Growers and research stations keep asking us for a sprayer that drives itself, so I'd like you to design one: an autonomous tracked orchard sprayer with air assistance. It follows the rows alone, blows spray into the canopy up to 2 m to each side, and shuts off where there's no leaf. We'd build each one to order for a single customer, about 20 a year. They'll all want different electronics or nozzle settings, so those must be changeable without cutting the machine up.

It has to fit under low branches and on a small trailer: at most 2.2 m long, 1.1 m wide, 1.4 m high and 450 kg dry, with 130 mm clear under the middle of the belly. Payload is 250 kg, with room for at least 250 L of mix, sprayed at 5 bar. Top speed is 1.5 m/s. Loaded, it must go up and down short 30 degree banks and hold there if the power fails. Keep mean ground pressure under 35 kPa, or it ruts wet grass. I want four hours between charges. Allow 1,100 W on average for whatever is electric, at 48 V, because that's what our customers' chargers give. It lives outdoors, wet with spray, and gets hosed down. The red button must stop it within 1 m from top speed. A dead machine has to roll out of the row behind a tractor, which can lend us 24 V.

Aim for 25,000 euros in parts and labour, and keep special tooling under 10,000 euros in total. We have an ordinary machine-building workshop with welding, sheet metal, lathes and mills. Within an hour's drive there are firms for castings, forgings, plastics and rubber moulding, extrusions, tube bending, printing, gears, laser cutting, coating and circuit boards. Buy in anything that's standard.

The designer's answer:

**What the loads are**

I budget 350 kg dry, but adding up the pieces gives about 410 kg, to be weighed. The tank will sometimes be filled to its 300 L brim, so I design for 710 kg, or 7.0 kN. A loaded 30° bank at 660 kg asks for 660 × 9.81 × 0.5 = 3.2 kN, plus about 0.3 kN of track friction.

**Design decisions**

1. **Battery for the tracks, petrol for the air.** A fan of this size takes roughly 2.5 kW. Four hours of that is 10 kWh, nearly two extra batteries at 50 kg each. A 196 cc engine drives both fan and pump instead. The tracks and electronics run from one 48 V, 120 Ah battery. From 90% of its 5.76 kWh they run for 5.18 kWh / 1.1 kW = 4.7 h; 100 Ah would give only 3.9 h.

2. **A dry hull below, a sprayer deck above.** The battery lies on the floor of a sealed hull, 975 × 490 × 330 mm, between the tracks. Tank, engine, pump, fan and lidar stand on a separate deck. A single welded chassis would be lighter, but every customer's changes would then be made inside it. Here the deck unbolts at 14 brackets and unplugs at seven connectors, no two alike in both coding and number of poles. The price is a hoist to reach the hull electronics. Breakers and charge socket are therefore outside, on the rear slope.

3. **Engine ahead of the tank, fan behind it.** An engine beside the fan would need only a short belt, but it would breathe spray and stand in the fan's intake. So a 25.4 mm shaft, 1.2 m long, runs through a tunnel in the tank. On its two end bearings, 954 mm apart, a bare shaft would whirl at about 3,400 rpm (π/2L² × √(EI/m)), just under the 3,600 at which the engine shakes the deck. A middle bearing cuts the longest span to 643 mm and raises this to about 7,400 rpm. The overhung rotor lowers that, so the run-up is to be tested.

4. **One clutch, two belts.** By rim radii the fan turns at 3,600 × 39/68.5 = 2,050 rpm, below the impeller's 2,900 limit, and the pump at 3,600 × 39/107.5 = 1,300 rpm. Ten nozzles at 1.45 L/min and two agitator jets at 2.5 L/min take 19.5 of the pump's 22 L/min.

5. **Gearing for the bank, not for the flat.** Each track has an 800 W servo motor and a 30:1 gearbox. The track's pull acts at 85 mm radius, so the 200 N m peak gives 2 × 200/0.085 = 4.7 kN against the 3.5 kN needed. Gearing of 18:1 would reach 1.5 m/s at the motor's rated speed, but would pull only 2.8 kN. With 30:1 the motors turn at 5,050 rpm at top speed, of 5,100 available. Two 178 mm motors set across the 484 mm hull would leave 64 mm a side for gearbox and encoder, so the gearboxes are right-angled with hollow outputs.

6. **Ground contact.** The tracks are 150 mm wide and lie flat for 830 mm: 7.0 kN / (2 × 0.15 × 0.83 m²) = 28 kPa. Each side has two bogies of two rollers on bell cranks, with one damper between the cranks. The cranks swing 9° in all on a 90 mm horizontal lever, about 14 mm of travel. That is little, but at 1.5 m/s I accept it.

7. **An idler that swings without slackening the track.** At the idler the lower run is level and the upper one rises 23.7°. The arm lies close to their bisector of 11.8°: 12.8° as drawn and 11.3° at mid swing. The idler then moves square to the track's pull, and I estimate about 1 mm of change in path length. A fixed idler would be simpler, but would take every stone at the tail rigidly. Jack screws set the tension, and the axle slides 38 mm forward so that the lugs pass over the wheels.

8. **Axles that stand out from one side.** They are 42CrMo4, piloted in a 9.5 mm S355 track frame and clamped on 52 mm collars by M16 screws. The arm's axle is level with the hull floor, where no screw head fits behind, so it has a flange with six M8 screws from outside.

9. **The tank.** It is HDPE, rotationally moulded with a 6 mm wall. Its inside section of about 0.36 m² over 0.85 m gives roughly 300 L. Welded sheet needs no mould, but puts long seams round the tunnel. With a stock track, this mould is where most of the tooling money goes. Over 30 K the plastic grows 0.00015 × 30 × 522 = 2.3 mm between its bolts, so the lugs are slotted.

10. **Air and spray.** The 548 mm rotor blows into a 96 mm gap between two plates. A spun cone turns the air outward and four deflectors a side aim it. Ten swivelling nozzles, set by hand from 15 to 72°, each have their own valve, so spray can open only where the lidar sees leaf.

11. **Stopping.** The button closes the valves, stops the engine and ramps the tracks down at 2 m/s²: 1.5²/(2 × 2) = 0.56 m. Power to the drives drops after 1 s, and spring brakes hold. From a tractor, 24 V lifts those brakes through a capped socket.

**Making**

- Hull, platform, fan plates, belt guard and mast: laser-cut and folded S235, welded and painted. The deck's frame is sawn from S235 tube. No tools to pay for, and holes are easily changed for each customer.
- Cranks, arms and links: laser-cut S355. The pivot tubes are bored after welding, so both bush seats are in line.
- Front wheels, rollers, fan and pump pulleys: turned 6061 aluminium, which saves mass and needs no casting pattern. The drive wheel's keyed disc is turned C45, and the idler's discs are laser-cut S235.
- Pins and most spacers: turned C45. Spray pipes: bent 304 stainless tube.
- Bought: engine, pump, clutch, impeller, bearings, tracks, dampers, motors, gearboxes, battery, nozzles and electronics.

**Assembly and service**

1. Weld and paint. Bolt axles to the track frames on the bench, then the frames to the hull.
2. Fit gear motors, wheel shafts, wheels, bogies and arms. Lay on the tracks with the idlers forward, and tension them. Grease the pivots and add the covers.
3. Fit battery and electronics, and seal the lid.
4. Build the deck on trestles: fan, tank, engine, pump, belts, mast and control box.
5. Lower the deck, bolt it and plug it in. Clip the pressure hoses along the left rail, clear of the track.
6. Grease the pivots through their end screws; for cranks and idler arms the covers must be off. The belts come off by sliding the engine inward.

**Check against the brief**

The model below doesn't yet have the longer tracks, stronger brakes, backup supply, fill mark and software asked for here. They hold up its release.

- Size: met. About 1,990 mm long and 1,270 high; 890 wide over the nozzles and under 940 with the hoses.
- Dry mass under 450 kg: about 410 by estimate, which is 60 over my own budget. Longer tracks add to it; to be weighed with them.
- Belly: met in the middle, 150 mm. Close to the tracks, the damper eyes and track frames hang lower.
- Payload and volume: volume met, about 300 L; the structure under 250 kg is to be load-tested. A brimful tank exceeds the 250 kg payload, so it needs a 250 L fill mark, which isn't in the model yet.
- 5 bar: pump flow is sufficient on paper, 22 L/min against 19.5, if the pump's maker allows 1,300 rpm; to be tested. The 2 m reach is to be tested; the 9.5 mm gap at the blade tips costs some pressure, and the duct must close in on them if the reach falls short.
- Speed 1.5 m/s: to be tested. Only 1% of motor speed is in hand, which a low battery may use up. The motors' loaded speed at the lowest voltage has to be worked out; if it's too low, the gearing must drop below 30:1.
- Up 30°: enough peak torque on paper; grip, and how long the motors stand it, to be tested. Rated torque carries a full machine up only about 10°. The engine's maker must say whether its oil supply stands the tilt.
- Down 30°: missed nose first. I estimate that with a full tank the tail lifts at 0.54 g, which is 28°. It must come down tail first. To cure this, the front wheels and drives, and the hull's nose round the gearboxes, must move forward until neither a 30° bank nor a stop on it lifts the tail. How far has to be worked out, and longer tracks turn less easily.
- Holding on 30°: missed nose down, for the same reason; nose up, to be tested. The brakes alone give 2.8 kN, enough for 26°; friction has to supply the rest. The motors need 6 N m brakes instead of 4: 2 × 6 × 30/0.085 = 4.2 kN, against 3.5 kN for a brimful machine. They must wait for the backup supply: without it they would bite at over 0.7 g when the power fails, and tip a full machine on level ground.
- Ground pressure: met as a mean over the track's outline, 28 kPa; under the treads it is higher.
- Four hours at 48 V: met on paper, 48 × 120 × 0.9/1,100 = 4.7 h at the 1,100 W allowance from 90% of the battery; to be tested. The battery must be ordered in the 400 × 330 × 232 mm case that the tray takes: 5.76 kWh in 30.6 L is 188 Wh/L, which compact packs reach.
- Stop within 1 m: 0.56 m by calculation, to be tested. If the supply fails, the brakes bite at about 0.51 g, barely under the tipping limit on level ground, and over it on a steep descent nose first. An emptier tank or stronger brakes make the bite harder, so loss of supply must start the ramp, and a backup must feed drives, brakes and stop relay until it has ended. Its size has to be worked out: on a climb it must drive the tracks through the ramp, and on a descent take up what the motors give back.
- Wet and hosing: gaskets, seals and IP67 connectors, to be tested. Lidar and router stand outside and must be bought hose-proof too. The sealed hull has no fan, so its summer heat has to be worked out.
- Towing: eyes and brake release are fitted, to be tested.
- Following rows, and closing where there's no leaf: not shown. Sensors and valves are in the model, the software isn't yet. Whether the lidar sees the canopy's full height has to be worked out.
- Customer changes: met, as nozzles unscrew and electronics are screwed on, with a hoist for the hull.
- Cost and tooling: not costed; both must be priced before release. Untooled sheet metal, one engine for two jobs and bought units serve them. The tools to pay for are the tank's mould and a former for spinning the air cone, plus a track mould unless a stock track has this pitch of about 67 mm.

design.py (build123d, millimetres) builds the pieces and their assembly, and ends with product, the parts list, where each made piece names the folder of its shop programs. Its other words: bodies: what moves as one, the first standing still; joins: how the copies of a body hold; joints: a tree, each at 0 in the pose drawn; stops: copies that meet at the end of a range; loops: pins that close a linkage; couples: gears, screws, belts and cables; rolls: how it runs on the floor; springs: their two ends; cables: drawn only; order: each copy with the way it comes from, and how far; show: about six seconds of the product at work; along: threaded on before the wire is fixed; carries: the load of its use; yearly: how many are made in a year; spec: the ratings, loads, sizes and flows of such a product; drives: what moves each axis; tools: tool points with their payload. Part 1 of 5:

FILE: design.py
"""Autonomous tracked orchard sprayer. x forward, y to the machine's left, z up."""
import functools
import math

from build123d import *


# ---- Stock: sheet gauges and tube
T16, T14, T13, T12, T11 = 1.52, 1.9, 2.28, 2.66, 3.04
P5, P6, P8, P10, P13 = 4.76, 6.35, 7.94, 9.53, 12.7
RAIL_W, RAIL_H, RAIL_WALL = 38.1, 63.5, 3
TUBE, TUBE_WALL, SMALL_TUBE = 38.1, 2, 25.4
ROOT_GAP = 0.5  # of a butt weld
CLEAR = {3: 3.4, 4: 4.5, 5: 5.5, 6: 6.6, 8: 9, 10: 11, 12: 13.5}
PITCH = {3: 0.5, 4: 0.7, 5: 0.8, 6: 1, 8: 1.25, 10: 1.5, 12: 1.75, 16: 2}
CLINCH = {4: (5.4, 7.9, 2), 5: (6.4, 8.7, 2), 6: (8.7, 11, 4)}  # self-clinching nuts: hole, body, height
GASKET, SQUEEZED = 3, T14  # foam seals, free and fitted
SUNK = (GASKET - SQUEEZED) / 2  # a seal is drawn at its free thickness, sunk into both faces
FLAT_SEAL, SEATED = 2, 1.6  # rubber seals under flanges, free and fitted
RIVET_NUT = (9, 15)  # M6: hole, length
SEAL_WASHER, HARD_WASHER = 1.5, (17, 30, 4)  # a bonded washer's thickness as fitted; EN 14399-6 M16

# ---- Hull
HULL_Y, HULL_TOP, CLEARANCE = 245, 480, 150
HULL_IN, FLOOR = HULL_Y - T11, CLEARANCE + T11
HULL_FRONT = 577
HULL = [(-305, HULL_TOP), (-398, 325), (-320, CLEARANCE), (517, CLEARANCE), (552, 185), (552, 315), (HULL_FRONT, 358), (HULL_FRONT, HULL_TOP)]
RIM_X, RIM_Y, GASKET_W = (-348, 612), 290, 9
HULL_RIBS, RIB_W = (-205, -19, 175), 24
LID_Z = HULL_TOP + P6 + SQUEEZED
DECK_Z = LID_Z + T14
RIM_BOLT_Y = 275
BRACKET_X = (-260, -189, -3, 64, 250, 314, 565)
LID_BOLTS = [(x, s * RIM_BOLT_Y) for x in (-325, -100, 155, 385, 455) for s in (-1, 1)] + [(x, y) for x in (-330, 596) for y in (-165, -55, 55, 165)]
BRACKET_BOLTS = [(x, s * RIM_BOLT_Y) for x in BRACKET_X for s in (-1, 1)]
LID_SEAM, SEAM_STRAP = 215, 24
SEAM_BOLTS = [(LID_SEAM + 13, y) for y in (-150, -50, 50, 150)]
HULL_SOCKETS, BREATHER = [(y, 425) for y in (-60, -20, 20, 60, 100, 140, 180)], (-110, 425)
SOCKET_BACK, PLUG_END = 14, 58
# The M12 connectors (IEC 61076-2) beside the antenna's: coding, and the angle of the key, so that no plug fits another's socket
CODINGS = {"Ethernet": ("D-coded, 4 poles, screened", 0), "12 V": ("T-coded, 4 poles, 12 A", 50), "Coil": ("B-coded, 5 poles, 4 A", 100), "Data": ("A-coded, 8 poles, screened", 150),
           "Encoder": ("A-coded, 12 poles, screened", 200), "24 V": ("L-coded, 4 poles, 16 A", 250)}
TNC_PANEL, TNC_MATE = (12.7, 0.907), (11.11, 0.907)  # 1/2-28 and 7/16-28 UNEF of a TNC bulkhead jack (IEC 61169-17): diameter, pitch
BREAKER_AT, SOCKET_AT, RELEASE_AT = (-115, 92), (25, 70), (130, 85)  # across the rear slope, and down it
BREAKER_FLANGE, BREAKER_HOLE, SOCKET_HOLE = (-84, 84, -70, 70, 10), (-60, 60, -45, 45, 5), 28
BREAKER_SCREWS = [(u, v) for u in (-72, 72) for v in (-58, 58)]
SOCKET_SCREWS = [(0, -22), (0, 22)]
TOW_EYE = (208, 22)
TOW_EYES = [(s * TOW_EYE[0], TOW_EYE[1]) for s in (-1, 1)]
BATTERY_X, BATTERY_Y, BATTERY_H = (-225, 175), 165, 232
SADDLE_X, BATTERY_PAD, PAD_GAP = (-205, 150), 8, 5.5
SADDLE_Z = FLOOR + BATTERY_H + PAD_GAP + T12
SADDLE_SCREWS = [(x, s * 184) for x in (-180, 125) for s in (-1, 1)]
SHELF_X, SHELF_Y, SHELF_Z = (212, 492), 146, 172
# Units in the hull: middle, length, width, height, sockets, fins
ON_SADDLE = {"Computer": ((-105, -50), 170, 200, 60, 8, 17), "Inertial unit": ((55, 0), 45, 45, 24, 1, 0), "Satellite receiver": ((85, -100), 100, 80, 34, 3, 0),
             "Converter 24 V": ((-115, 108), 130, 74, 36, 3, 6), "Converter 12 V": ((75, 108), 110, 74, 32, 3, 6), "Stop relay": ((80, 47), 90, 44, 44, 3, 0)}
DRIVER, DRIVER_AT = (150, 88, 44, 6, 7), [(307, -98), (307, 98)]
CONTACTOR, CONTACTOR_AT, CONTACTOR_POSTS = (56, 56, 62), (360, 0), [(x, y) for x in (-14, 14) for y in (-14, 14)]
PRECHARGE, PRECHARGE_AT, PRECHARGE_POSTS = (50, 44, 36), (448, 0), [(-14, -11), (-14, 11), (14, 0)]
RELEASE, RELEASE_RELAY_AT, RELEASE_POSTS = (50, 40, 30), (448, 48), [(-14, -10), (-14, 10), (14, 0)]
FUSE, FUSE_AT, FUSE_POSTS = (76, 100, 36), (264, 0), [(x, y) for x in (-25, 0, 25) for y in (-36, -12, 12, 36)]
EAR, POST_H, TERMINAL_Y, TERMINAL_Z, TERMINAL_H = 7, 8, 40, 195, 14

# ---- Running gear: places in (x, z); u runs outward from the middle of a track
TRACK_Y, TRACK_W, BELT_T, LINKS = 345, 150, 14, 38
TREAD_H, GUIDE_H, GUIDE_U = 8, 22, (24, 40)
BED = TREAD_H + BELT_T
DRIVE, DRIVE_R, DRIVE_PINS, DRIVE_PIN_R = (484, 228), 78, 8, 68
FRONT_R, TOP_R, IDLER_R, ROLLER_R, TYRE = 73, 47, 88, 40, 6
FRONT, TOP, IDLER = (378, BED + FRONT_R), (-41, 335), (-452, BED + IDLER_R)
IDLER_PINS, IDLER_PIN_R, DISC_U = 9, 75, 42
ARM, ARM_U, ARM_STOP = (-250, 156), 55, (86, 68)  # at mid swing the arm halves the angle between the track's runs at the idler, so that the track keeps its tension as the idler rises and drops
ARM_FLANGE_D, ARM_FLANGE_T, ARM_PCD, ARM_BOLTS = 75, 17, 56, 6  # the root of the arm's axle
ARM_COVER, ARM_COVER_L, ARM_COVER_R, ARM_COVER_ANGLE, ARM_COVER_U = (-250, 190), 225, 68, 24, 84.75
ARM_COVER_SCREWS = (-52, -105, -158)
SWING, ROCK = (-3, 6), 15
CRANK_MID, CRANK_GAP, CRANK_Z, CRANK_U = -4, 40, 132, 54  # bell cranks
CRANK_FOOT, CRANK_EYE, CRANK_STOP, ROCK_R = (90, -60), (35, 113), (17, 70), 22
CRANKS = {end: (CRANK_MID + end * CRANK_GAP, CRANK_Z) for end in (-1, 1)}
ROLLER_X, ROLLER_U, LINK_U = 58.5, 22, GUIDE_U[1] + 3  # the links run outside the track's lugs
ROLLER_DROP = CRANK_Z + CRANK_FOOT[1] - BED - ROLLER_R
FRAME_U, COVER_U, SEAT_U = HULL_Y + P10 - TRACK_Y, 75, 64
POSTS = [(-143, 166), (7, 281), (145, 234), (203, 180), (375, 222)]
STOP_POSTS = [(x + end * CRANK_STOP[0], z + CRANK_STOP[1]) for end, (x, z) in CRANKS.items()] + [(ARM[0] + ARM_STOP[0], ARM[1] + ARM_STOP[1])]
COVER_SCREWS = POSTS + STOP_POSTS[:1]
FRAME_SCREWS = [(x, 178) for x in (-105, -2, 95, 300, 395)] + [(-286, 190), (-188, 170), (-222, 224), (-78, 305), (-3, 333)]
PIVOTS, WHEEL_AXLES = [CRANKS[-1], CRANKS[1]], [FRONT, TOP]
STUBS_UNDER, STUBS_ON_HULL = [CRANKS[-1], CRANKS[1], FRONT], [TOP] + STOP_POSTS
POST_D, STUB_D, PIVOT_D, PIN_D, PIN_PLAY, TUBE_D, CAP_R, CAP_H = 15.875, 20, 25, 14, 0.06, 38.1, 27, 10
COLLAR_D, COLLAR_U, PILOT_D, PILOT_L, PILOT_PLAY, TOMMY = 52, -76, 22, 9, 0.04, (6, 10)  # the root of each axle and stop post
PIVOT_SEAT, PIVOT_PLAY = 30, 0.03  # the bushes' seat, and what comes off the journal
GREASE_WAY, GREASE_HOLE, GREASE_DEPTH, PIN_NECK = 4, 3, 37, (12.6, 26)  # along and across each pivot, from its outer end; the bogie pin's grease room
TENSION = (-12, 38)  # the idler's axle slides back to take up 23 mm of track, and forward to give 72 mm, so that the lugs pass over the wheels
VENTS = [(-64, 249), (47, 179), (212, 256)]
JACK_X, JACK_BAR, JACK_W, JACK_U, JACK_L, AXLE_COLLAR = 72, 19.05, 32, 11, 100, (25.4, 15.5)
SPACER_WALL, END_PLAY = 3, 0.15
DAMPER_L, DAMPER_SEAT, DAMPER_U, EYE_W, STROKE = 150, 30, -123, 24, (-13, 26)
DAMPER_TILT = 70
DAMPER_TOP = (IDLER[0] + DAMPER_L * math.cos(math.radians(DAMPER_TILT)), IDLER[1] + DAMPER_L * math.sin(math.radians(DAMPER_TILT)))
GEARBOX_W, GEARBOX_PCD, MOTOR_AT = 92, 85, (-80, 50)
GEARBOX_U = HULL_IN - TRACK_Y
MOTOR_PCD, BRIDGE_H, BRIDGE_HOLES = 90, 36, 42.5
DRIVE_BEARINGS, SEAL_U, BEARING_SPACER = (-98, -36), -18.5, (25.4, 31.75)
DRIVE_KEYS = ((GEARBOX_U - GEARBOX_W / 2, 56), (30, 56))
BEARINGS = {6002: (15, 32, 9), 6004: (20, 42, 12), 6005: (25, 47, 12), 6205: (25, 52, 15)}
SEAT = {size: (outside - 0.02) / 2 for size, (_, outside, _) in BEARINGS.items()}  # radius of a housing bore, N7

# ---- Deck
DECK_X, DECK_Y = (-510, 774), 255
DECK_IN, DECK_TOP = DECK_Y - RAIL_W, DECK_Z + RAIL_H
CROSS_X = (DECK_X[0] + TUBE / 2, -260, 160, 402 - TUBE / 2, 560, DECK_X[1] - P5 - TUBE / 2)
BRACKET_Z, BRACKET_W = DECK_Z + 23, 46
UPRIGHT_TOP, UPRIGHT_BOLTS = 1088, (600, 740, 915, 1060)
PLATFORM_X, PLATFORM_Y, PLATFORM_Z, ARM_END = (505, 1186), 282, DECK_TOP + T11, 1100
SONAR_Y, SIDE_SONAR_X = (-268, -115, 115, 268), 518
THROTTLE_X, WHIP_AT = 940, (778, 96)
RELAY, RELAY_AT = (30, 34, 28, 2), (812, -60)  # under the platform

# ---- Tank
TANK_X, TANK_Y, TANK_FOOT_Y, TANK_STEP, TANK_TOP, TANK_WALL = (-460, 399), 400, 245, 730, 1150, 6
SHOULDER_R = 140
TUNNEL_Y, TUNNEL_TOP, TUNNEL_R, TUNNEL_DRAFT, TUNNEL_PLAY, TANK_PARTING = 58, 804, 24, 3, 2, 830
NECK_X, NECK_D, BASKET_SEAT, LID_D, LID_THREAD = -40, 340, 10, 432, 396
COLLAR_R, COLLAR_SCREWS, NECK_SEAL = 207, 16, (181, 189)
TANK_LUG, LUG_DROP = 32, 12
TANK_BOLTS = [(x + end * (TUBE / 2 + TANK_LUG), s * 158) for x, end in zip(CROSS_X[1:3], (-1, 1)) for s in (-1, 1)]
TANK_PORTS, DIP_GAP = [(-325, 600), (255, 670)], 5  # suction and return, in the left wall
TANK_SUMPS, TANK_DRAIN, TANK_JETS = [(-372, -175), (-372, 175)], (-420, 115), [(262, -118), (262, 118)]
PORT_D, SUMP_D, PORT_BOSS = 25, 34, 20
SIGN_X, SIGN_Z, SIGN_T, LEFT_SIGN = (-248, 186), (855, 1052), 0.8, (-58, 872)
FILTER_X, FILTER_AXIS = 105, (78, 50, 85)
HOSE_D, HOSE_CLIPS, HOSE_OUT, HOSE_UP = 19, (400, 200, -95, -385), 14, (23, 46)  # the pressure hoses are clipped along the left rail, clear of the track

# ---- Fan
FAN_Z, SHAFT_D, SHAFT_X, ROTOR_X = 746, 25.4, (-712, 487), -690
PLATE_R, PLATE_Z, PLATE_FOOT = 410, 840, 398
FRONT_PLATE_X, GAP = DECK_X[0] - T14, 96
REAR_PLATE_X = FRONT_PLATE_X - GAP - T14
DUCT_R, DUCT_L, FLANGE_R, GUARD_R, GUARD_PHASE = 285, 180, 320, 304, 39
GUARD_X = REAR_PLATE_X - DUCT_L - T11
FAN_SONAR = 336
CONE_T, CONE_R, CONE_TIP, CONE_L, CONE_RIM, CONE_BEND = 1.21, 195, 68, 100, 222, 8
CONE_SCREW_R, SHAFT_HOLE = 210, 34
BLADES, BLADE_ROOT, BLADE_SCREWS, HUB_R = 9, 24, (46, 72), 86
BLADE = [(84, 46, 24), (105, 62, 34), (135, 88, 36), (205, 104, 29), (275, 110, 23)]  # radius, chord, angle
DEFLECTORS = [(405, 651, 10), (405, 842, 29.5), (358, 1031, 47.5), (203, 1191, 70)]
DEFLECTOR_L, DEFLECTOR_BOLT, BAFFLE_Y = 130, (36, 16), 340
JUNCTION, JUNCTION_Z = (110, 50, 30), 470
PIPE_D, PIPE_R, PIPE_X, PIPE_FOOT, PIPE_BEND, PIPE_END = 22.225, 378, -627, 434, 80, 45
INLET_Z, AIM = 478, (15, 72)
NOZZLES = [(PIPE_R, 525, 15), (PIPE_R, 722, 25)] + [(PIPE_R * math.cos(math.radians(a)), PLATE_Z + PIPE_R * math.sin(math.radians(a)), aim) for a, aim in ((14, 40), (46, 55), (72, 72))]
CLIP_Z, CLIP_ANGLE, CLIP_SCREW = 668, 53, 22
CLIPS = [(PIPE_R, CLIP_Z, 0), (PIPE_R * math.cos(math.radians(CLIP_ANGLE)), PLATE_Z + PIPE_R * math.sin(math.radians(CLIP_ANGLE)), CLIP_ANGLE)]
G14, G12, G34 = (13.16, 1.337), (20.96, 1.814), (26.44, 1.814)  # pipe threads G1/4, G1/2 and G3/4 (ISO 228): diameter, pitch
UNIT_BOLTS = [(u, v) for u in (-35, 35) for v in (-35, 35)]  # UCF205 bolt square
MIDDLE_BEARING_X, FRONT_BEARING_X = CROSS_X[1] + TUBE / 2, CROSS_X[3] + TUBE / 2  # three bearings keep the shaft's first mode above fan and engine speed

# ---- Engine, pump and belts
ENGINE, CYLINDER_ANGLE = (556, -185, 738), 21
ENGINE_FOOT, FOOT_T = 106, 14
ENGINE_SLIDE, ENGINE_RUN = (-15, 16), (-15, 4)  # tightens the belts and slackens them to come off; the part of that in which it runs
ENGINE_BOLTS = [(x, y) for x in (40, 120) for y in (-81, 81)]
PUMP, PUMP_FOOT, PUMP_STAND_Z = (545, 135, 815), 78, 690
PUMP_STUDS = [(x, y) for x in (-15, 160) for y in (-52, 82)]
PUMP_SLIDE, PUMP_LIFT = (0, 6), (-6, 12)  # for the pump's belt alone
GROOVE_PITCH, GROOVE_EDGE = 12, 8  # section SPZ (ISO 4183)
PUMP_BELT_X, PULLEY_W, PULLEY_HUB = 487, 14, 22
FAN_BELT_X = PUMP_BELT_X - 2 * GROOVE_PITCH  # the belts run in the clutch's outer grooves, and one passes on its side between the two pulleys
CLUTCH_R, FAN_PULLEY_R, PUMP_PULLEY_R, CLUTCH_NECK = 39, 68.5, 107.5, 30
BELT_W, BELT_H, GROOVE_H, GROOVE_SLOPE = 9.7, 8, 11, math.tan(math.radians(19))  # section XPZ
BELT_GUARD_X, BELT_GUARD_FOOT = (446, 500), DECK_Z + 20
BELT_GUARD = [(DECK_Y, BELT_GUARD_FOOT), (DECK_Y, 985, 120), (-DECK_Y, 822, 92), (-DECK_Y, BELT_GUARD_FOOT)]
BELT_GUARD_SCREWS = [(x, DECK_Z + 33) for x in (458, 488)]
CHEEK_FOOT, PAN_TOP, PAN_PLAY, PAN_LAP, SHAFT_GAP = 585, 600, 0.5, 10, 3  # the pan that closes the guard from below
PAN_SCREWS = [(sum(BELT_GUARD_X) / 2, s * (DECK_Y - RAIL_W / 2)) for s in (-1, 1)]

# ---- Mast, antenna and control box
MAST_FOOT_Y, MAST_TOP_Y, MAST_TOP, MAST_NECK = 105, 74, 1042, (972, 965)
MAST_X, MAST_HEAD, MAST_BACK, MAST_BOLTS = (897, 1095), (914, 1017), (876, 990), [(x, 121) for x in (920, 1075)]
LIDAR_X, LIDAR_D, LIDAR_SCREWS = 965, 110, [(0, -44), (0, 44)]
ROUTER_X, ROUTER_Z, ROUTER_SCREWS, ROUTER_PORT = 899, 925, [(-25, 0), (25, 0)], (20, 35)
ANTENNA, ANTENNA_STRAP = (1020, -205), (110, 66, 46)
BOX, BOX_L, BOX_W, BOX_H, BOX_CORNER = (955, 210), 330, 140, 76, 35
BOX_SCREW, BOX_GLANDS = 153, [(x, y) for x in (836, 868, 900) for y in (168, 199)] + [(868, 258), (836, 258)]
STOP_STRAP, STOP_X, STOP_GLAND = (112, 62, 44), -35, (-20, 42)
BOARD, BOARD_L, BOARD_W, BOARD_T, STANDOFF = (1003, 210), 160, 110, 1.6, 10
BOARD_HOLES = [(u * (BOARD_L / 2 - 5), v * (BOARD_W / 2 - 5)) for u in (-1, 1) for v in (-1, 1)]
BOARD_PLUGS = {"supply": (-70, 22), "stop": (-70, 2.4), "contactor": (-70, -26), "right valves": (-32, -47), "left valves": (28, -47), "ignition": (52, -47), "radio": (72, -14),
               "serial": (-26, 47), "CAN": (-9, 47), "right encoder": (9, 47), "left encoder": (28, 47), "left sonar": (47, 47), "sonars": (72, 24)}

CUT, KEEP = Mode.SUBTRACT, Mode.INTERSECT
X, Y, Z = Vector(1, 0, 0), Vector(0, 1, 0), Vector(0, 0, 1)


# ================================================================ Sketches and features
def polar(r, angle, about=(0, 0)):
    return about[0] + r * math.cos(math.radians(angle)), about[1] + r * math.sin(math.radians(angle))


def ring_of(r, count, start=0, about=(0, 0)):
    return [polar(r, start + 360 * k / count, about) for k in range(count)]


def outline(corners):
    """A closed sketch through corners (u, v) or (u, v, radius)."""
    points, ends, edges = [Vector(*c[:2]) for c in corners], [], []
    for k, (corner, p) in enumerate(zip(corners, points)):
        r = corner[2] if len(corner) > 2 else 0
        a, b = (points[k - 1] - p).normalized(), (points[(k + 1) % len(points)] - p).normalized()
        half = math.radians(a.get_angle(b)) / 2
        ends.append((p + a * r / math.tan(half), p + (a + b).normalized() * r * (1 / math.sin(half) - 1), p + b * r / math.tan(half)) if r else (p, None, p))
    for (start, middle, end), following in zip(ends, ends[1:] + ends[:1]):
        if middle is not None:
            edges.append(Edge.make_three_point_arc(start, middle, end))
        if (following[0] - end).length > 1e-6:
            edges.append(Edge.make_line(end, following[0]))
    return Face(Wire(edges))


def shifted(corners, by, closed=False):
    """The corners moved to their left, with the radii that go with it."""
    points, out = [Vector(*c[:2]) for c in corners], []
    for k, (corner, p) in enumerate(zip(corners, points)):
        a, b = (p - points[k - 1]).normalized(), (points[(k + 1) % len(points)] - p).normalized()
        if not closed:
            a, b = (b, b) if k == 0 else (a, a) if k == len(points) - 1 else (a, b)
        q = p + Z.cross(a + b) * by / (1 + a.dot(b))
        out.append((q.X, q.Y, corner[2] - by * math.copysign(1, a.cross(b).Z) if len(corner) > 2 and corner[2] else 0))
    return out


def bent(path, t, r):
    """The path of one face of a sheet that lies to its left, with inside bend radius r where a corner names none."""
    turns = [(Vector(*b[:2]) - Vector(*a[:2])).cross(Vector(*c[:2]) - Vector(*b[:2])).Z for a, b, c in zip(path, path[1:], path[2:])]
    return [path[0], *((p[0], p[1], p[2] if len(p) > 2 else r + t * (turn > 0)) for p, turn in zip(path[1:], turns)), path[-1]]


def strip(path, t, r):
    """The section of a bent sheet."""
    face = bent(path, t, r)
    return outline(face + shifted(face, t)[::-1])


def rectangle(u0, u1, v0, v1, r=0):
    return outline([(u0, v0, r), (u1, v0, r), (u1, v1, r), (u0, v1, r)])


def octagon_corners(u0, u1, v0, v1, cut, r=0):
    return [(u0 + cut, v0, r), (u1 - cut, v0, r), (u1, v0 + cut, r), (u1, v1 - cut, r), (u1 - cut, v1, r), (u0 + cut, v1, r), (u0, v1 - cut, r), (u0, v0 + cut, r)]


def octagon(*sizes):
    return outline(octagon_corners(*sizes))


def wraps(circles):
    """For a band round circles (u, v, r), anticlockwise: the angles at which it meets and leaves each."""
    leaves = [math.degrees(math.atan2(b[1] - a[1], b[0] - a[0]) - math.acos((a[2] - b[2]) / math.dist(a[:2], b[:2]))) for a, b in zip(circles, circles[1:] + circles[:1])]
    return [(leaves[k - 1], leaves[k - 1] + (leave - leaves[k - 1]) % 360) for k, leave in enumerate(leaves)]


def band(circles, grow=0):
    """The sketch inside a band that is stretched round circles."""
    arcs = [[polar(c[2] + grow, angle, c) for angle in (a, (a + b) / 2, b)] for c, (a, b) in zip(circles, wraps(circles))]
    return Face(Wire([e for arc, following in zip(arcs, arcs[1:] + arcs[:1]) for e in (Edge.make_three_point_arc(*arc), Edge.make_line(arc[2], following[0]))]))


def slot(a, b, width):
    return band([(*a, width / 2), (*b, width / 2)])


def stop_slot(pin, d, travel, play=0.4):
    """The curved slot, about the origin, whose ends meet a pin of diameter d at the ends of travel."""
    r, at, half = math.hypot(*pin), math.degrees(math.atan2(pin[1], pin[0])), (d + play) / 2
    spare = math.degrees((play / 2 - 0.02) / r)
    a, b = at + min(travel) + spare, at + max(travel) - spare
    arcs = [(polar(r + half, a), polar(r + half, (a + b) / 2), polar(r + half, b)), (polar(r + half, b), polar(half, b + 90, polar(r, b)), polar(r - half, b)),
            (polar(r - half, b), polar(r - half, (a + b) / 2), polar(r - half, a)), (polar(r - half, a), polar(half, a - 90, polar(r, a)), polar(r + half, a))]
    return Face(Wire([Edge.make_three_point_arc(*arc) for arc in arcs]))


def pad(sketch, start, end, plane=Plane.XY, mode=Mode.ADD):
    """Extrudes one sketch or several between two levels of a plane."""
    faces = [plane.offset(start) * face for face in (sketch if isinstance(sketch, list) else [sketch])]
    extrude(faces, amount=end - start, dir=plane.z_dir, mode=mode)


def discs(d, spots, start, end, plane=Plane.XY, mode=Mode.ADD):
    with Locations(*(plane.location * Pos(u, v, (start + end) / 2) for u, v in spots)):
        Cylinder(d / 2, abs(end - start), mode=mode)


def holes(d, spots, start, end, plane=Plane.XY):
    discs(d, spots, start, end, plane, CUT)


def tapped(d, spots, mouth, depth, plane=Plane.XY):
    """Blind tapped holes, drilled two pitches deeper than their thread; a negative depth goes down."""
    holes(d, spots, mouth, mouth + depth, plane)
    holes(round(d - PITCH[d], 1), spots, mouth, mouth + depth + math.copysign(2 * PITCH[d], depth), plane)


def block(x0, x1, y0, y1, z0, z1, r=0, mode=Mode.ADD):
    """A box with all edges rounded by r."""
    box = Solid.make_box(x1 - x0, y1 - y0, z1 - z0, Plane((x0, y0, z0)))
    add(box.fillet(r, box.edges()) if r else box, mode=mode)


def rod(d, a, b, mode=Mode.ADD):
    add(Solid.make_cylinder(d / 2, (Vector(b) - Vector(a)).length, Plane(a, z_dir=Vector(b) - Vector(a))), mode=mode)


def turned(profile, plane=Plane.XY, mode=Mode.ADD):
    """Revolves corners (radius, height) about the plane's normal."""
    revolve(plane.location * (Plane.XZ * outline(profile)), Axis(plane.origin, plane.z_dir), mode=mode)


def both_ends(half):
    """A profile given above z = 0, with its mirror image below."""
    return half + [(r, -z) for r, z in half[::-1]]


def hexagon(across_flats, about=(0, 0)):
    return outline(ring_of(across_flats / math.sqrt(3), 6, 0, about))


def keyway(bore, width, depth, start, end):
    pad(rectangle(0, bore / 2 + depth, -width / 2, width / 2), start, end, mode=CUT)


def key_seat(d, width, depth, middle, length):
    pad(slot((0, middle - (length - width) / 2), (0, middle + (length - width) / 2), width), d / 2 - depth, d, Plane.YZ, CUT)


O = [(0, 0)]
SIDE = Plane.XZ  # sketches in (x, z); its levels run to the right, along -y
END = Plane.YZ  # sketches in (y, z); its levels run forward


def hull_face(k):
    """The plane on the outside of the hull between corners k and k + 1: across the hull, down the face, outward."""
    (x0, z0), (x1, z1) = HULL[k:k + 2]
    return Plane((x0, 0, z0), x_dir=Y, z_dir=Y.cross(Vector(x1 - x0, 0, z1 - z0)))


# ================================================================ Standard parts
@functools.cache
def make_cap_screw(d, length):
    head, key = {3: (5.5, 2.5), 4: (7, 3), 5: (8.5, 4), 6: (10, 5), 8: (13, 6), 10: (16, 8), 16: (24, 14)}[d]
    with BuildPart() as p:
        turned([(0, -length), (d / 2 - 0.4, -length), (d / 2, 0.4 - length), (d / 2, 0), (head / 2, 0), (head / 2, 0.9 * d), (head / 2 - 0.1 * d, d), (0, d)])
        pad(hexagon(key), 0.45 * d, d, mode=CUT)
    return p.part


@functools.cache
def make_button_screw(d, length):
    head, key = {4: (7.6, 2.5), 5: (9.5, 3), 6: (10.5, 4), 8: (14, 5)}[d]
    with BuildPart() as p:
        turned([(0, -length), (d / 2 - 0.4, -length), (d / 2, 0.4 - length), (d / 2, 0), (head / 2, 0), (head / 2, 0.08 * d), (0.44 * head, 0.25 * d), (0.33 * head, 0.44 * d), (0.22 * head, 0.55 * d), (0, 0.55 * d)])
        pad(hexagon(key), 0.22 * d, d, mode=CUT)
    return p.part


def make_grease_screw():
    """M8 x 16, bored through to a flush nipple at the foot of its socket."""
    plain = make_button_screw(8, 16)
    with BuildPart() as p:
        add(plain)
        holes(2.5, O, -16, 0)
        turned([(0, 0.8), (0.8, 0.8), (1.8, 1.8), (0, 1.8)], mode=CUT)
    return p.part


FLATS = {6: 10, 8: 13, 10: 16, 16: 24}


@functools.cache
def make_hex_bolt(d, length):
    with BuildPart() as p:
        turned([(0, -length), (d / 2 - 0.4, -length), (d / 2, 0.4 - length), (d / 2, 0), (0, 0)])
        pad(hexagon(FLATS[d]), 0, {6: 4, 8: 5.3, 10: 6.4}[d])
    return p.part


def make_nut(d, height):
    with BuildPart() as p:
        pad(hexagon(FLATS[d]), 0, height)
        holes(d, O, 0, height)
    return p.part


def make_lock_nut(d, flats_height, height):
    with BuildPart() as p:
        pad(hexagon(FLATS[d]), 0, flats_height)
        turned([(0, flats_height), (0.47 * FLATS[d], flats_height), (0.4 * FLATS[d], height), (0, height)])
        holes(d, O, 0, height)
    return p.part


def make_flange_nut():
    """DIN 6926 M5."""
    with BuildPart() as p:
        turned([(0, 0), (5.9, 0), (5.9, 1), (3.5, 2), (3.5, 7), (0, 7)])
        pad(hexagon(8), 0, 5.2)
        holes(5, O, 0, 7)
    return p.part


def make_clinch_nut(d):
    shank, body, height = CLINCH[d]
    with BuildPart() as p:
        turned([(d / 2, -0.9), (shank / 2, -0.9), (shank / 2, 0), (body / 2, 0), (body / 2, height), (d / 2, height)])
    return p.part


def make_rivet_nut():
    """M6 with a reduced head, flush with z = 0."""
    hole, length = RIVET_NUT
    with BuildPart() as p:
        turned([(3, -length), (hole / 2 - 0.4, -length), (hole / 2, 0.4 - length), (hole / 2, 0), (3.6, 0), (3.6, -6), (3, -6)])  # without the bulge that setting forms
    return p.part


def make_ring(bore, outside, height, corner=0):
    with BuildPart() as p:
        turned(octagon_corners(bore / 2, outside / 2, 0, height, corner) if corner else [(bore / 2, 0), (outside / 2, 0), (outside / 2, height), (bore / 2, height)])
    return p.part


def make_inner_ring(size):
    bore, outside, width = BEARINGS[size]
    return make_ring(bore, bore + 0.32 * (outside - bore), width, 0.4)


def make_outer_ring(size):
    bore, outside, width = BEARINGS[size]
    return make_ring(bore + 0.32 * (outside - bore) + 0.6, outside, width, 0.4)


def make_stud(d, length, key=0):
    with BuildPart() as p:
        turned([(0, -length), (d / 2 - 0.6, -length), (d / 2, 0.6 - length), (d / 2, 0), (0, 0)])
        if key:
            pad(hexagon(key), -0.55 * d, 0, mode=CUT)
    return p.part


def make_key(width, height, length):
    """DIN 6885 A, lying along z, its underside on x = 0."""
    with BuildPart() as p:
        pad(slot((0, (width - length) / 2), (0, (length - width) / 2), width), 0, height, END)
    return p.part


def make_gland():
    with BuildPart() as p:
        turned([(5, -8), (8, -8), (8, 0), (7.6, 3.5), (7.6, 5.5), (10.6, 5.5), (10.6, 19), (7.6, 25), (5, 25)])
        pad(hexagon(19), 0, 3.5)
        holes(10, O, 0, 4)
    return p.part


def make_bulkhead_socket(key):
    """M16 x 1.5 through the wall, and M12 x 1 for the plug's coupling ring."""
    with BuildPart() as p:
        discs(16, O, -SOCKET_BACK, 0)
        pad(hexagon(22), 0, 3)
        discs(12, O, 3, 15)
        holes(2.4, [polar(3.5, key)], 10, 15)  # the coding, as one keyway
    return p.part


def make_bulkhead_plug(key):
    with BuildPart() as p:
        turned([(6, 5), (9, 5), (9, 20), (8, 21), (8, 44), (6, PLUG_END), (0, PLUG_END), (0, 16), (6, 16)])
        discs(2, [polar(3.5, key)], 11, 16)
    return p.part


def make_socket_cap():
    with BuildPart() as p:
        turned([(6, 5), (8.5, 5), (8.5, 19, 1.5), (0, 19), (0, 16), (6, 16)])
    return p.part


def make_antenna_socket():
    with BuildPart() as p:
        discs(TNC_PANEL[0], O, -SOCKET_BACK, 0)
        pad(hexagon(17), 0, 3)
        discs(TNC_MATE[0], O, 3, 15)
        holes(8.3, O, 9, 15)
        discs(2.1, O, 9, 14)
    return p.part


def make_antenna_nut():
    with BuildPart() as p:
        pad(hexagon(16), 0, 4)
        holes(TNC_PANEL[0], O, 0, 4)
    return p.part


def make_antenna_plug():
    r = TNC_MATE[0] / 2
    with BuildPart() as p:
        turned([(r, 7), (7.5, 7), (7.5, 21), (5.5, 22), (5.5, 34), (4, PLUG_END), (0, PLUG_END), (0, 16), (r, 16)])
    return p.part


def make_breather():
    with BuildPart() as p:
        turned([(4, -SOCKET_BACK), (8, -SOCKET_BACK), (8, 0), (10, 0), (10, 11, 2), (0, 11), (0, 8), (4, 8)])
        pad(hexagon(22), 0, 4)
        holes(8, O, 0, 4)
        rod(2, (-11, 0, 6), (11, 0, 6), CUT)
    return p.part


def make_standoff():
    with BuildPart() as p:
        pad(hexagon(5.5), 0, STANDOFF)
        discs(3, O, -6, 0)
        holes(3, O, STANDOFF - 7, STANDOFF)
    return p.part


# ================================================================ Hull
SLOPE_NUTS = [(at[0] + u, at[1] + v) for at, spots in ((BREAKER_AT, BREAKER_SCREWS), (SOCKET_AT, SOCKET_SCREWS)) for u, v in spots]


def make_hull_wrap():
    with BuildPart() as p:
        pad(strip(HULL, T11, 4), -HULL_IN, HULL_IN, SIDE)
        slope = hull_face(0)
        pad(Pos(*BREAKER_AT) * rectangle(*BREAKER_HOLE), -T11, 0, slope, CUT)
        holes(CLINCH[4][0], SLOPE_NUTS, -T11, 0, slope)
        holes(SOCKET_HOLE, [SOCKET_AT], -T11, 0, slope)
        holes(16.4, [RELEASE_AT], -T11, 0, slope)
        holes(CLEAR[12], TOW_EYES, -T11, 0, hull_face(1))
        holes(16.4, HULL_SOCKETS[1:] + [BREATHER], HULL_FRONT - T11, HULL_FRONT, END)
        holes(TNC_PANEL[0] + 0.4, HULL_SOCKETS[:1], HULL_FRONT - T11, HULL_FRONT, END)
    return p.part


def make_hull_side():
    with BuildPart() as p:
        pad(outline(bent(HULL, T11, 4)), 0, T11)
        holes(CLEAR[8], POSTS + FRAME_SCREWS + ring_of(GEARBOX_PCD / 2, 4, 45, DRIVE), 0, T11)
        holes(HARD_WASHER[1] + 2, STUBS_ON_HULL, 0, T11)  # the axles' screws and washers bear on the track frame, not on this sheet
        holes(38, [DRIVE], 0, T11)
    return p.part


def make_hull_rib():
    """Takes a track's moment from the side wall to floor and rim; drawn from the wall inward."""
    with BuildPart() as p:
        pad(outline([(0, FLOOR + 6), (6, FLOOR), (RIB_W, FLOOR), (RIB_W, HULL_TOP - 30), (8, HULL_TOP + 4), (0, HULL_TOP + 4)]), 0, P6)
    return p.part


def rim_opening(grow=0):
    return rectangle(HULL[0][0] + T11 - grow, HULL_FRONT - T11 + grow, -HULL_IN - grow, HULL_IN + grow, 3 + grow)


def make_hull_rim():
    with BuildPart() as p:
        pad(rectangle(*RIM_X, -RIM_Y, RIM_Y, 12), 0, P6)
        pad(rim_opening(), 0, P6, mode=CUT)
        holes(6, LID_BOLTS, 0, P6)
        holes(CLEAR[6], BRACKET_BOLTS, 0, P6)
    return p.part


def make_lid_spacer():
    """Carries lid and deck, and sets the gasket's squeeze."""
    with BuildPart() as p:
        pad(rectangle(*RIM_X, -RIM_Y, RIM_Y, 12), 0, SQUEEZED)
        pad(rim_opening(GASKET_W + 1), 0, SQUEEZED, mode=CUT)
        holes(7, LID_BOLTS + BRACKET_BOLTS, 0, SQUEEZED)
    return p.part


def make_lid_gasket():
    with BuildPart() as p:
        pad(rim_opening(GASKET_W + 0.5), 0, GASKET)
        pad(rim_opening(0.5), 0, GASKET, mode=CUT)
    return p.part


def lid_half(start, end):
    with BuildPart() as p:
        pad(rectangle(*RIM_X, -RIM_Y, RIM_Y, 12), 0, T14)
        holes(7, LID_BOLTS + BRACKET_BOLTS + SEAM_BOLTS, 0, T14)
        block(start, end, -RIM_Y, RIM_Y, 0, T14, mode=KEEP)
    return p.part


def make_hull_lid():
    return lid_half(RIM_X[0], LID_SEAM)


def make_front_lid():
    return lid_half(LID_SEAM, RIM_X[1])


def make_seam_strap():
    """Stiffens the seam of the two lids: welded under the rear one, and bolted to the front one."""
    with BuildPart() as p:
        pad(rectangle(LID_SEAM - SEAM_STRAP / 2, LID_SEAM + SEAM_STRAP, 3 - HULL_IN, HULL_IN - 3, 3), 0, T13)
        holes(CLINCH[6][0], SEAM_BOLTS, 0, T13)
    return p.part


def make_tow_plate():
    """Takes a tow eye's thread, and leads its pull into the side wall."""
    with BuildPart() as p:
        pad(rectangle(-30, HULL_IN - TOW_EYE[0], -16, 40, 3), 0, P13)
        holes(12, O, 0, P13)
    return p.part


def make_damper_lug():
    """Stands on the hull's lower rear face; its origin is the damper's upper eye."""
    face = hull_face(1)
    eye = face.to_local_coords(Vector(DAMPER_TOP[0], 0, DAMPER_TOP[1]))
    with BuildPart() as p:
        pad(outline([(-20, -eye.Z), (20, -eye.Z), (12, 13, 10), (-12, 13, 10)]), 0, P5)
        holes(8.4, O, 0, P5)
    return p.part


def make_battery_tray():
    with BuildPart() as p:
        pad(rectangle(BATTERY_X[0] - 12, BATTERY_X[1] + 12, -196, 196, 10), 0, P8)
        pad(rectangle(BATTERY_X[0] - 0.5, BATTERY_X[1] + 0.5, -BATTERY_Y - 0.5, BATTERY_Y + 0.5, 4), 0, P8, mode=CUT)
        holes(6, SADDLE_SCREWS, 0, P8)
    return p.part


def ears(at, length):
    return [(at[0] + end * (length / 2 + EAR), at[1]) for end in (-1, 1)]


SADDLE_NUTS = [spot for at, length, *_ in ON_SADDLE.values() for spot in ears(at, length)]
SHELF_NUTS = [spot for at in DRIVER_AT for spot in ears(at, DRIVER[0])] + ears(CONTACTOR_AT, CONTACTOR[0]) + ears(PRECHARGE_AT, PRECHARGE[0]) + ears(RELEASE_RELAY_AT, RELEASE[0]) + ears(FUSE_AT, FUSE[0])


def make_battery_saddle():
    foot, top, side = FLOOR + P8, SADDLE_Z - T12, BATTERY_Y + 1
    with BuildPart() as p:
        pad(strip([(-196, foot), (-side, foot), (-side, top), (side, top), (side, foot), (196, foot)], T12, 3), *SADDLE_X, END)
        holes(7, SADDLE_SCREWS, foot, foot + T12)
        holes(CLINCH[4][0], SADDLE_NUTS, top, SADDLE_Z)
        pad([rectangle(x, x + 135, foot + 35, top - 35, 15) for x in (SADDLE_X[0] + 28, SADDLE_X[1] - 163)], -200, 200, SIDE, CUT)
        pad([rectangle(-178, -136, -135, 40, 10), rectangle(-84, -32, -135, 40, 10), rectangle(102, 136, -48, 16, 10)], top, SADDLE_Z, mode=CUT)
    return p.part


def make_battery_pad():
    with BuildPart() as p:
        pad(rectangle(-20, 20, -150, 150, 4), 0, BATTERY_PAD)
    return p.part


def make_driver_shelf():
    with BuildPart() as p:
        pad(strip([(SHELF_Y, FLOOR), (SHELF_Y, SHELF_Z), (-SHELF_Y, SHELF_Z), (-SHELF_Y, FLOOR)], T12, 3), *SHELF_X, END)
        holes(CLINCH[4][0], SHELF_NUTS, SHELF_Z - T12, SHELF_Z)
    return p.part


def make_battery():
    with BuildPart() as p:
        block(*BATTERY_X, -BATTERY_Y, BATTERY_Y, 0, BATTERY_H, 5)
        discs(22, [(y, TERMINAL_Z) for y in (-TERMINAL_Y, TERMINAL_Y)], BATTERY_X[1], BATTERY_X[1] + TERMINAL_H, END)
    return p.part


def make_unit(length, width, height, sockets=0, fins=0, posts=()):
    """A cased electronic unit with two mounting ears, a row of sockets in its front end, and cooling fins or terminal posts on top."""
    with BuildPart() as p:
        pad(rectangle(-length / 2, length / 2, -width / 2, width / 2, 3), 0, height)
        pad(rectangle(-length / 2 - 2 * EAR, length / 2 + 2 * EAR, -9, 9, 3), 0, 3)
        holes(CLEAR[4], ears((0, 0), length), 0, 3)
        if fins:
            pad([rectangle(-length, length, y - 2.5, y + 2.5) for y in (width * ((k + 1) / (fins + 1) - 0.5) for k in range(fins))], height - 6, height, mode=CUT)
        if sockets:
            pad([rectangle(y - 6, y + 6, height / 2 - 5, height / 2 + 5) for y in (width * ((k + 0.5) / sockets - 0.5) for k in range(sockets))], length / 2 - 6, length / 2, END, CUT)
        if posts:
            discs(12, posts, height, height + POST_H)
    return p.part


def make_breaker_gasket():
    with BuildPart() as p:
        pad(rectangle(*BREAKER_FLANGE), 0, FLAT_SEAL)
        pad(rectangle(*BREAKER_HOLE), 0, FLAT_SEAL, mode=CUT)
        holes(CLEAR[4], BREAKER_SCREWS, 0, FLAT_SEAL)
    return p.part


def socket_flange(height):
    for spot in SOCKET_SCREWS:
        pad(band([(*spot, 7), (0, 0, 19)]), 0, height)


def make_socket_gasket():
    with BuildPart() as p:
        socket_flange(FLAT_SEAL)
        holes(SOCKET_HOLE, O, 0, FLAT_SEAL)
        holes(CLEAR[4], SOCKET_SCREWS, 0, FLAT_SEAL)
    return p.part


def make_breaker_box():
    with BuildPart() as p:
        pad(rectangle(*BREAKER_FLANGE), 0, 16)
        pad(rectangle(-58, 58, -43, 43, 5), -48, 0)
        holes(CLEAR[4], BREAKER_SCREWS, 0, 16)
    return p.part


def make_breaker_window():
    with BuildPart() as p:
        pad(rectangle(-62, 62, -55, 55, 6), 16, 32)
        chamfer(p.edges().group_by(Axis.Z)[-1], 4)
        pad(rectangle(-15, 15, 55, 63), 18, 24)
    return p.part


def make_charge_socket():
    with BuildPart() as p:
        socket_flange(4)
        turned([(0, -26), (13.5, -26), (13.5, 0), (16, 0), (16, 20, 3), (0, 20)])
        holes(CLEAR[4], SOCKET_SCREWS, 0, 4)
    return p.part

def make_tow_eye():
    """DIN 580 M12; its ring stands upright, in the plane of a tow rope."""
    with BuildPart() as p:
        turned([(0, -20.5), (6, -20.5), (6, 0), (15, 0), (12, 10), (0, 10)])
        with Locations(Plane.YZ.location * Pos(0, 26.5)):
            Torus(21, 6)
    return p.part


# ================================================================ Track and its frame
WHEELS = [(*IDLER, IDLER_R), (*FRONT, FRONT_R), (*DRIVE, DRIVE_R), (*TOP, TOP_R)]


@functools.cache
def track_links():
    """For each link: its place on the inside of the belt, the outward angle there, and the wheel that it lies on."""
    runs = []
    for k, (wheel, (meet, leave)) in enumerate(zip(WHEELS, wraps(WHEELS))):
        after = WHEELS[(k + 1) % len(WHEELS)]
        runs += [(math.radians(leave - meet) * (wheel[2] + BELT_T / 2), wheel, meet, leave), (math.dist(polar(wheel[2], leave, wheel), polar(after[2], leave, after)), wheel, leave, None)]
    pitch, links = sum(run[0] for run in runs) / LINKS, []
    s = (runs[0][0] + 24) % pitch
    for length, wheel, a, b in runs:
        while s < length:
            angle = a if b is None else a + (b - a) * s / length
            spot = polar(wheel[2], angle, wheel)
            links.append((polar(s, a + 90, spot), angle, None) if b is None else (spot, angle, wheel[:2]))
            s += pitch
        s -= length
    return links


def pin_phase(wheel, count):
    """The angle of a wheel's first pin, half way between two lugs."""
    angles = [angle for _, angle, on in track_links() if on == wheel]
    return angles[len(angles) // 2] + 180 / count


def make_track():
    with BuildPart() as link:
        top = BELT_T + TREAD_H
        pad(outline([(-9, BELT_T - 4), (9, BELT_T - 4), (9, BELT_T), (6, top), (-6, top), (-9, BELT_T)]), -TRACK_W / 2, TRACK_W / 2)
        pad(outline([(-17, BELT_T - 4), (17, BELT_T - 4), (17, BELT_T), (13, top), (-13, top), (-17, BELT_T)]), -20, 20)
        pad([outline([(BELT_T, s * TRACK_W / 2), (top + 1, s * TRACK_W / 2), (top + 1, s * (TRACK_W / 2 - 16))]) for s in (-1, 1)], -20, 20, END, CUT)
        guide = outline([(-13, 5), (-13, 0), (-5, -GUIDE_H), (5, -GUIDE_H), (13, 0), (13, 5)])
        pad(guide, *GUIDE_U)
        pad(guide, -GUIDE_U[1], -GUIDE_U[0])
    with BuildPart() as p:
        pad(band(WHEELS, BELT_T), -TRACK_W / 2, TRACK_W / 2)
        pad(band(WHEELS), -TRACK_W / 2, TRACK_W / 2, mode=CUT)
        with Locations(*(Pos(*spot) * Rot(0, 0, angle - 90) for spot, angle, _ in track_links())):
            add(link.part)
    return p.part


def arm_bolts(about=(0, 0)):
    return ring_of(ARM_PCD / 2, ARM_BOLTS, 90, about)


def make_track_frame():
    with BuildPart() as p:
        pad(outline([(-300, 116, 40), (-233, 116, 40), (-205, 144, 30), (-130, 140, 40), (-70, 98, 25), (62, 98, 25), (120, 140, 40), (290, 140, 40), (350, 55, 25), (412, 55, 25), (545, 190, 30), (545, 285, 40),
                     (20, 326, 30), (-8, 372, 25), (-72, 372, 25), (-110, 294, 30), (-300, 222, 30)]), 0, P10)
        pad(outline([(62, 240, 10), (62, 300, 10), (335, 278, 10), (335, 202, 10), (232, 202, 10), (180, 260, 10), (112, 260, 10), (105, 240, 10)]), 0, P10, mode=CUT)
        holes(CLEAR[8], POSTS + ring_of(GEARBOX_PCD / 2, 4, 45, DRIVE), 0, P10)
        holes(PILOT_D, STUBS_UNDER + STUBS_ON_HULL + [ARM], 0, P10)
        holes(8, FRAME_SCREWS + arm_bolts(ARM), 0, P10)
        holes(62.3, [DRIVE], 0, P10)
    return p.part


def make_jack_block():
    with BuildPart() as p:
        block(-JACK_W / 2, JACK_W / 2, 0, JACK_BAR, 0, JACK_BAR)
        holes(8, [(0, JACK_U)], 0, JACK_BAR)
    return p.part


def make_side_cover():
    with BuildPart() as p:
        pad(outline([(-208, 126, 5), (-38, 130, 8), (-16, 103, 8), (11, 103, 8), (30, 130, 8), (364, 138), (366, 204, 4), (390, 212, 8), (390, 234, 8), (374, 242, 4), (379, 286, 10),
                     (-10, 321), (-90, 305), (-190, 269, 6)]), 0, T12)
        for (x, z), r in ((TOP, TOP_R + 8), (ARM_COVER, ARM_COVER_R + 13), (FRONT, FRONT_R + 18)):
            holes(2 * r, [(x, z)], 0, T12)
        holes(CLEAR[8], COVER_SCREWS, 0, T12)
        for x, z in VENTS:
            pad(rectangle(x + 7, x + 80, z - 1.5, z + 1.5), 0, T12, mode=CUT)
            pad([outline([(x + a, z - h), (x + a + 4, z - h), (x + a + 4 + 0.7 * h, z), (x + a + 4, z + h), (x + a, z + h), (x + a + 0.7 * h, z)]) for a, h in ((0, 12), (22, 11), (43, 10), (61, 9))], 0, T12, mode=CUT)
    return p.part


def make_post():
    r = POST_D / 2
    with BuildPart() as p:
        turned([(0, FRAME_U), (r - 0.5, FRAME_U), (r, FRAME_U + 0.5), (r, COVER_U - 0.5), (r - 0.5, COVER_U), (0, COVER_U)])
        tapped(8, O, FRAME_U, 18)
        tapped(8, O, COVER_U, -18)
    return p.part


TOMMY_U = (FRAME_U + COLLAR_U) / 2


def stub(pin):
    """A pin that is piloted in the track frame and stands on its collar, held by an M16 screw from behind. A tommy bar in the collar holds it while the screw is driven."""
    pilot, collar, root, (r, end) = (PILOT_D - PILOT_PLAY) / 2, COLLAR_D / 2, FRAME_U - PILOT_L, pin[-1]
    with BuildPart() as p:
        turned([(0, root), (pilot - 0.5, root), (pilot, root + 0.5), (pilot, FRAME_U), (collar - 0.5, FRAME_U), (collar, FRAME_U + 0.5), (collar, COLLAR_U - 0.5), (collar - 0.5, COLLAR_U),
                *pin[:-1], (r, end - 0.8), (r - 0.8, end), (0, end)])
        tapped(16, O, root, 25)
        tapped(8, O, end, -18)
        holes(TOMMY[0], [(0, TOMMY_U)], collar - TOMMY[1], collar, END)
    return p.part


def grease_way(end):
    """From the end screw along the axis, and out into the room between a pivot's two journals; the grease drives dirt out at both ends."""
    holes(GREASE_WAY, O, end - GREASE_DEPTH, end)
    holes(GREASE_HOLE, [(0, end - GREASE_DEPTH + GREASE_WAY)], 0, PIVOT_D, END)


def journal(start):
    """The shoulder and the journal of a pivot."""
    r = (PIVOT_D - PIVOT_PLAY) / 2
    return [(18, start, 2), (18, -SEAT_U), (r, -SEAT_U, 2), (r, SEAT_U)]


def make_stub_axle():
    """The pivot of a bell crank."""
    plain = stub(journal(COLLAR_U))
    with BuildPart() as p:
        add(plain)
        grease_way(SEAT_U)
    return p.part


def make_arm_axle():
    """The pivot of an idler arm. It is level with the hull's floor, which leaves no room for a screw behind it: it is piloted in the track frame, and its flange is screwed on from outside."""
    pilot, flange, root, face = (PILOT_D - PILOT_PLAY) / 2, ARM_FLANGE_D / 2, FRAME_U - PILOT_L, FRAME_U + ARM_FLANGE_T
    *shoulder, (r, end) = journal(face)
    with BuildPart() as p:
        turned([(0, root), (pilot - 0.5, root), (pilot, root + 0.5), (pilot, FRAME_U), (flange - 0.5, FRAME_U), (flange, FRAME_U + 0.5), (flange, face - 0.5), (flange - 0.5, face),
                *shoulder, (r, end - 0.8), (r - 0.8, end), (0, end)])
        holes(CLEAR[8], arm_bolts(), FRAME_U, face)
        tapped(8, O, end, -18)
        grease_way(end)
    return p.part


def make_wheel_axle():
    """For a 6005 bearing at its root and a 6004 at its end."""
    root, tip = BEARINGS[6005][0] / 2, BEARINGS[6004][0] / 2
    return stub([(15.5, COLLAR_U, 3), (15.5, -SEAT_U), (root, -SEAT_U, 0.6), (root, -50), (root - 0.5, -48), (root - 0.5, 10), (tip, 48), (tip, SEAT_U)])


def make_stop_post():
    return stub([(18, COLLAR_U), (STUB_D / 2, -SEAT_U, 4), (STUB_D / 2, COVER_U)])


# ================================================================ Wheels
def twin_wheel(r, waist, dish):
    """Two rims that straddle the track's lugs, on a 6005 bearing inboard and a 6004 outboard, with the hub cap's holes."""
    rim = r - TYRE
    half = lambda seat: [(18, SEAT_U - 12), (seat, SEAT_U - 12), (seat, SEAT_U - 0.5), (seat + 0.5, SEAT_U), (dish - 2, SEAT_U), (dish, 70), (rim - 1, 70), (rim, 69), (rim, 43), (waist, 43)]
    with BuildPart() as p:
        turned(half(SEAT[6004]) + [(radius, -u) for radius, u in half(SEAT[6005])[::-1]])
        tapped(5, ring_of(CAP_R, 4, 45), SEAT_U, -9)
    return p.part


def make_front_wheel():
    return twin_wheel(FRONT_R, 28, 58)


def make_top_roller():
    return twin_wheel(TOP_R, 23, 37.5)


def make_front_tyre():
    return make_ring(2 * (FRONT_R - TYRE), 2 * FRONT_R, 24)


def make_top_tyre():
    return make_ring(2 * (TOP_R - TYRE), 2 * TOP_R, 24)


def make_roller_tyre():
    return make_ring(2 * (ROLLER_R - TYRE), 2 * ROLLER_R, 2 * ROLLER_U - 2)


def make_hub_cap():
    with BuildPart() as p:
        turned([(18, 0), (34, 0), (34, CAP_H - 1), (33, CAP_H), (0, CAP_H), (0, 7.5), (18, 7.5)])
        holes(CLEAR[5], ring_of(CAP_R, 4, 45), 0, CAP_H)
    return p.part


def make_drive_disc():
    with BuildPart() as p:
        turned([(13, -21), (16.8, -21), (19.4, -20.5), (20, -19.2), (20, -8), (24, -8), (24, DISC_U), (DRIVE_R - 1, DISC_U), (DRIVE_R, DISC_U + 1), (DRIVE_R, 69), (DRIVE_R - 1, 70), (66, 70), (63, SEAT_U),
                (13, SEAT_U), (12.5, SEAT_U - 0.5), (12.5, -20.5)])
        keyway(25, 8, 3.3, -21, SEAT_U)
        tapped(8, ring_of(DRIVE_PIN_R, DRIVE_PINS), DISC_U, 15)
        tapped(5, ring_of(CAP_R, 4, 45), SEAT_U, -9)
    return p.part


def make_drive_ring():
    with BuildPart() as p:
        turned([(54, -66), (DRIVE_R - 1, -66), (DRIVE_R, -65), (DRIVE_R, -DISC_U - 1), (DRIVE_R - 1, -DISC_U), (54, -DISC_U)])
        holes(8.5, ring_of(DRIVE_PIN_R, DRIVE_PINS), -66, -DISC_U)
    return p.part


def make_drive_pin():
    with BuildPart() as p:
        turned(both_ends([(4.25, DISC_U), (9.025, DISC_U), (9.525, DISC_U - 0.5)]))
    return p.part


def make_idler_disc():
    with BuildPart() as p:
        discs(2 * IDLER_R, O, 0, P5)
        holes(52.2, O, 0, P5)
        holes(8.5, ring_of(IDLER_PIN_R, IDLER_PINS), 0, P5)
    return p.part


def make_idler_pin():
    r = POST_D / 2
    with BuildPart() as p:
        turned(both_ends([(0, DISC_U), (r - 0.5, DISC_U), (r, DISC_U - 0.5)]))
        tapped(8, O, DISC_U, -15)
        tapped(8, O, -DISC_U, 15)
    return p.part


def make_idler_hub():
    with BuildPart() as p:
        turned(both_ends([(18, 35), (SEAT[6004], 35), (SEAT[6004], 46.5), (21.5, 47), (25.5, 47), (26, 46.5), (26, DISC_U), (31, DISC_U)]))
    return p.part


def make_idler_axle():
    with BuildPart() as p:
        turned(both_ends([(0, ARM_U), (9.2, ARM_U), (10, ARM_U - 0.8), (10, 35), (12.5, 35)]))
        tapped(10, O, ARM_U, -23)
        tapped(10, O, -ARM_U, 23)
    return p.part


def make_idler_spacer():
    """Between a bearing's inner ring and the arm plate."""
    return make_ring(20.5, 25.4, ARM_U - 47 - END_PLAY)


def make_axle_collar():
    """Under the idler axle's outer bolt; the jack screw bears on it."""
    return make_ring(10.5, *AXLE_COLLAR)


def make_roller_spacer():
    """Between a bearing's inner ring and the bogie link."""
    return make_ring(15.5, 19.05, LINK_U - 20 - END_PLAY)


def make_road_roller():
    rim = ROLLER_R - TYRE
    with BuildPart() as p:
        turned(both_ends([(14, 11), (SEAT[6002], 11), (SEAT[6002], 19.5), (16.5, 20), (26, 20), (28, ROLLER_U), (rim - 0.8, ROLLER_U), (rim, ROLLER_U - 0.8)]))
    return p.part


def make_roller_axle():
    with BuildPart() as p:
        turned(both_ends([(0, LINK_U), (7, LINK_U), (7.5, LINK_U - 0.5), (7.5, 11), (9.25, 11)]))
        tapped(8, O, LINK_U, -15)
        tapped(8, O, -LINK_U, 15)
    return p.part


# ================================================================ Suspension
def make_bogie_link():
    with BuildPart() as p:
        pad(band([(-ROLLER_X, -ROLLER_DROP, 14), (ROLLER_X, -ROLLER_DROP, 14), (0, 12, 25)]), 0, P5)
        holes(8.4, [(s * ROLLER_X, -ROLLER_DROP) for s in (-1, 1)], 0, P5)
        holes(19, O, 0, P5)
        pad(stop_slot((0, ROCK_R), PIN_D - PIN_PLAY, (-ROCK, ROCK)), 0, P5, mode=CUT)
    return p.part


def make_bogie_bush():
    with BuildPart() as p:
        turned(both_ends([(PIN_D / 2, CRANK_U - 0.7), (7.5, CRANK_U - 0.2), (9, CRANK_U - 0.2), (9.4, CRANK_U - 0.6), (9.4, LINK_U), (22.225 / 2, LINK_U)]))
    return p.part


def make_cross_pin():
    r = (PIN_D - PIN_PLAY) / 2
    with BuildPart() as p:
        turned(both_ends([(0, CRANK_U), (r - 0.5, CRANK_U), (r, CRANK_U - 0.5)]))
        tapped(8, O, CRANK_U, -13)
        tapped(8, O, -CRANK_U, 13)
    return p.part


def make_bogie_pin():
    r, neck, half = (PIN_D - PIN_PLAY) / 2, PIN_NECK[0] / 2, PIN_NECK[1]
    with BuildPart() as p:
        turned(both_ends([(0, CRANK_U), (r - 0.5, CRANK_U), (r, CRANK_U - 0.5), (r, half + 1), (neck, half)]))
        tapped(8, O, CRANK_U, -13)
        tapped(8, O, -CRANK_U, 13)
        grease_way(CRANK_U)
    return p.part


CRANK_PINS = [CRANK_FOOT, (CRANK_FOOT[0], CRANK_FOOT[1] + ROCK_R), CRANK_EYE]
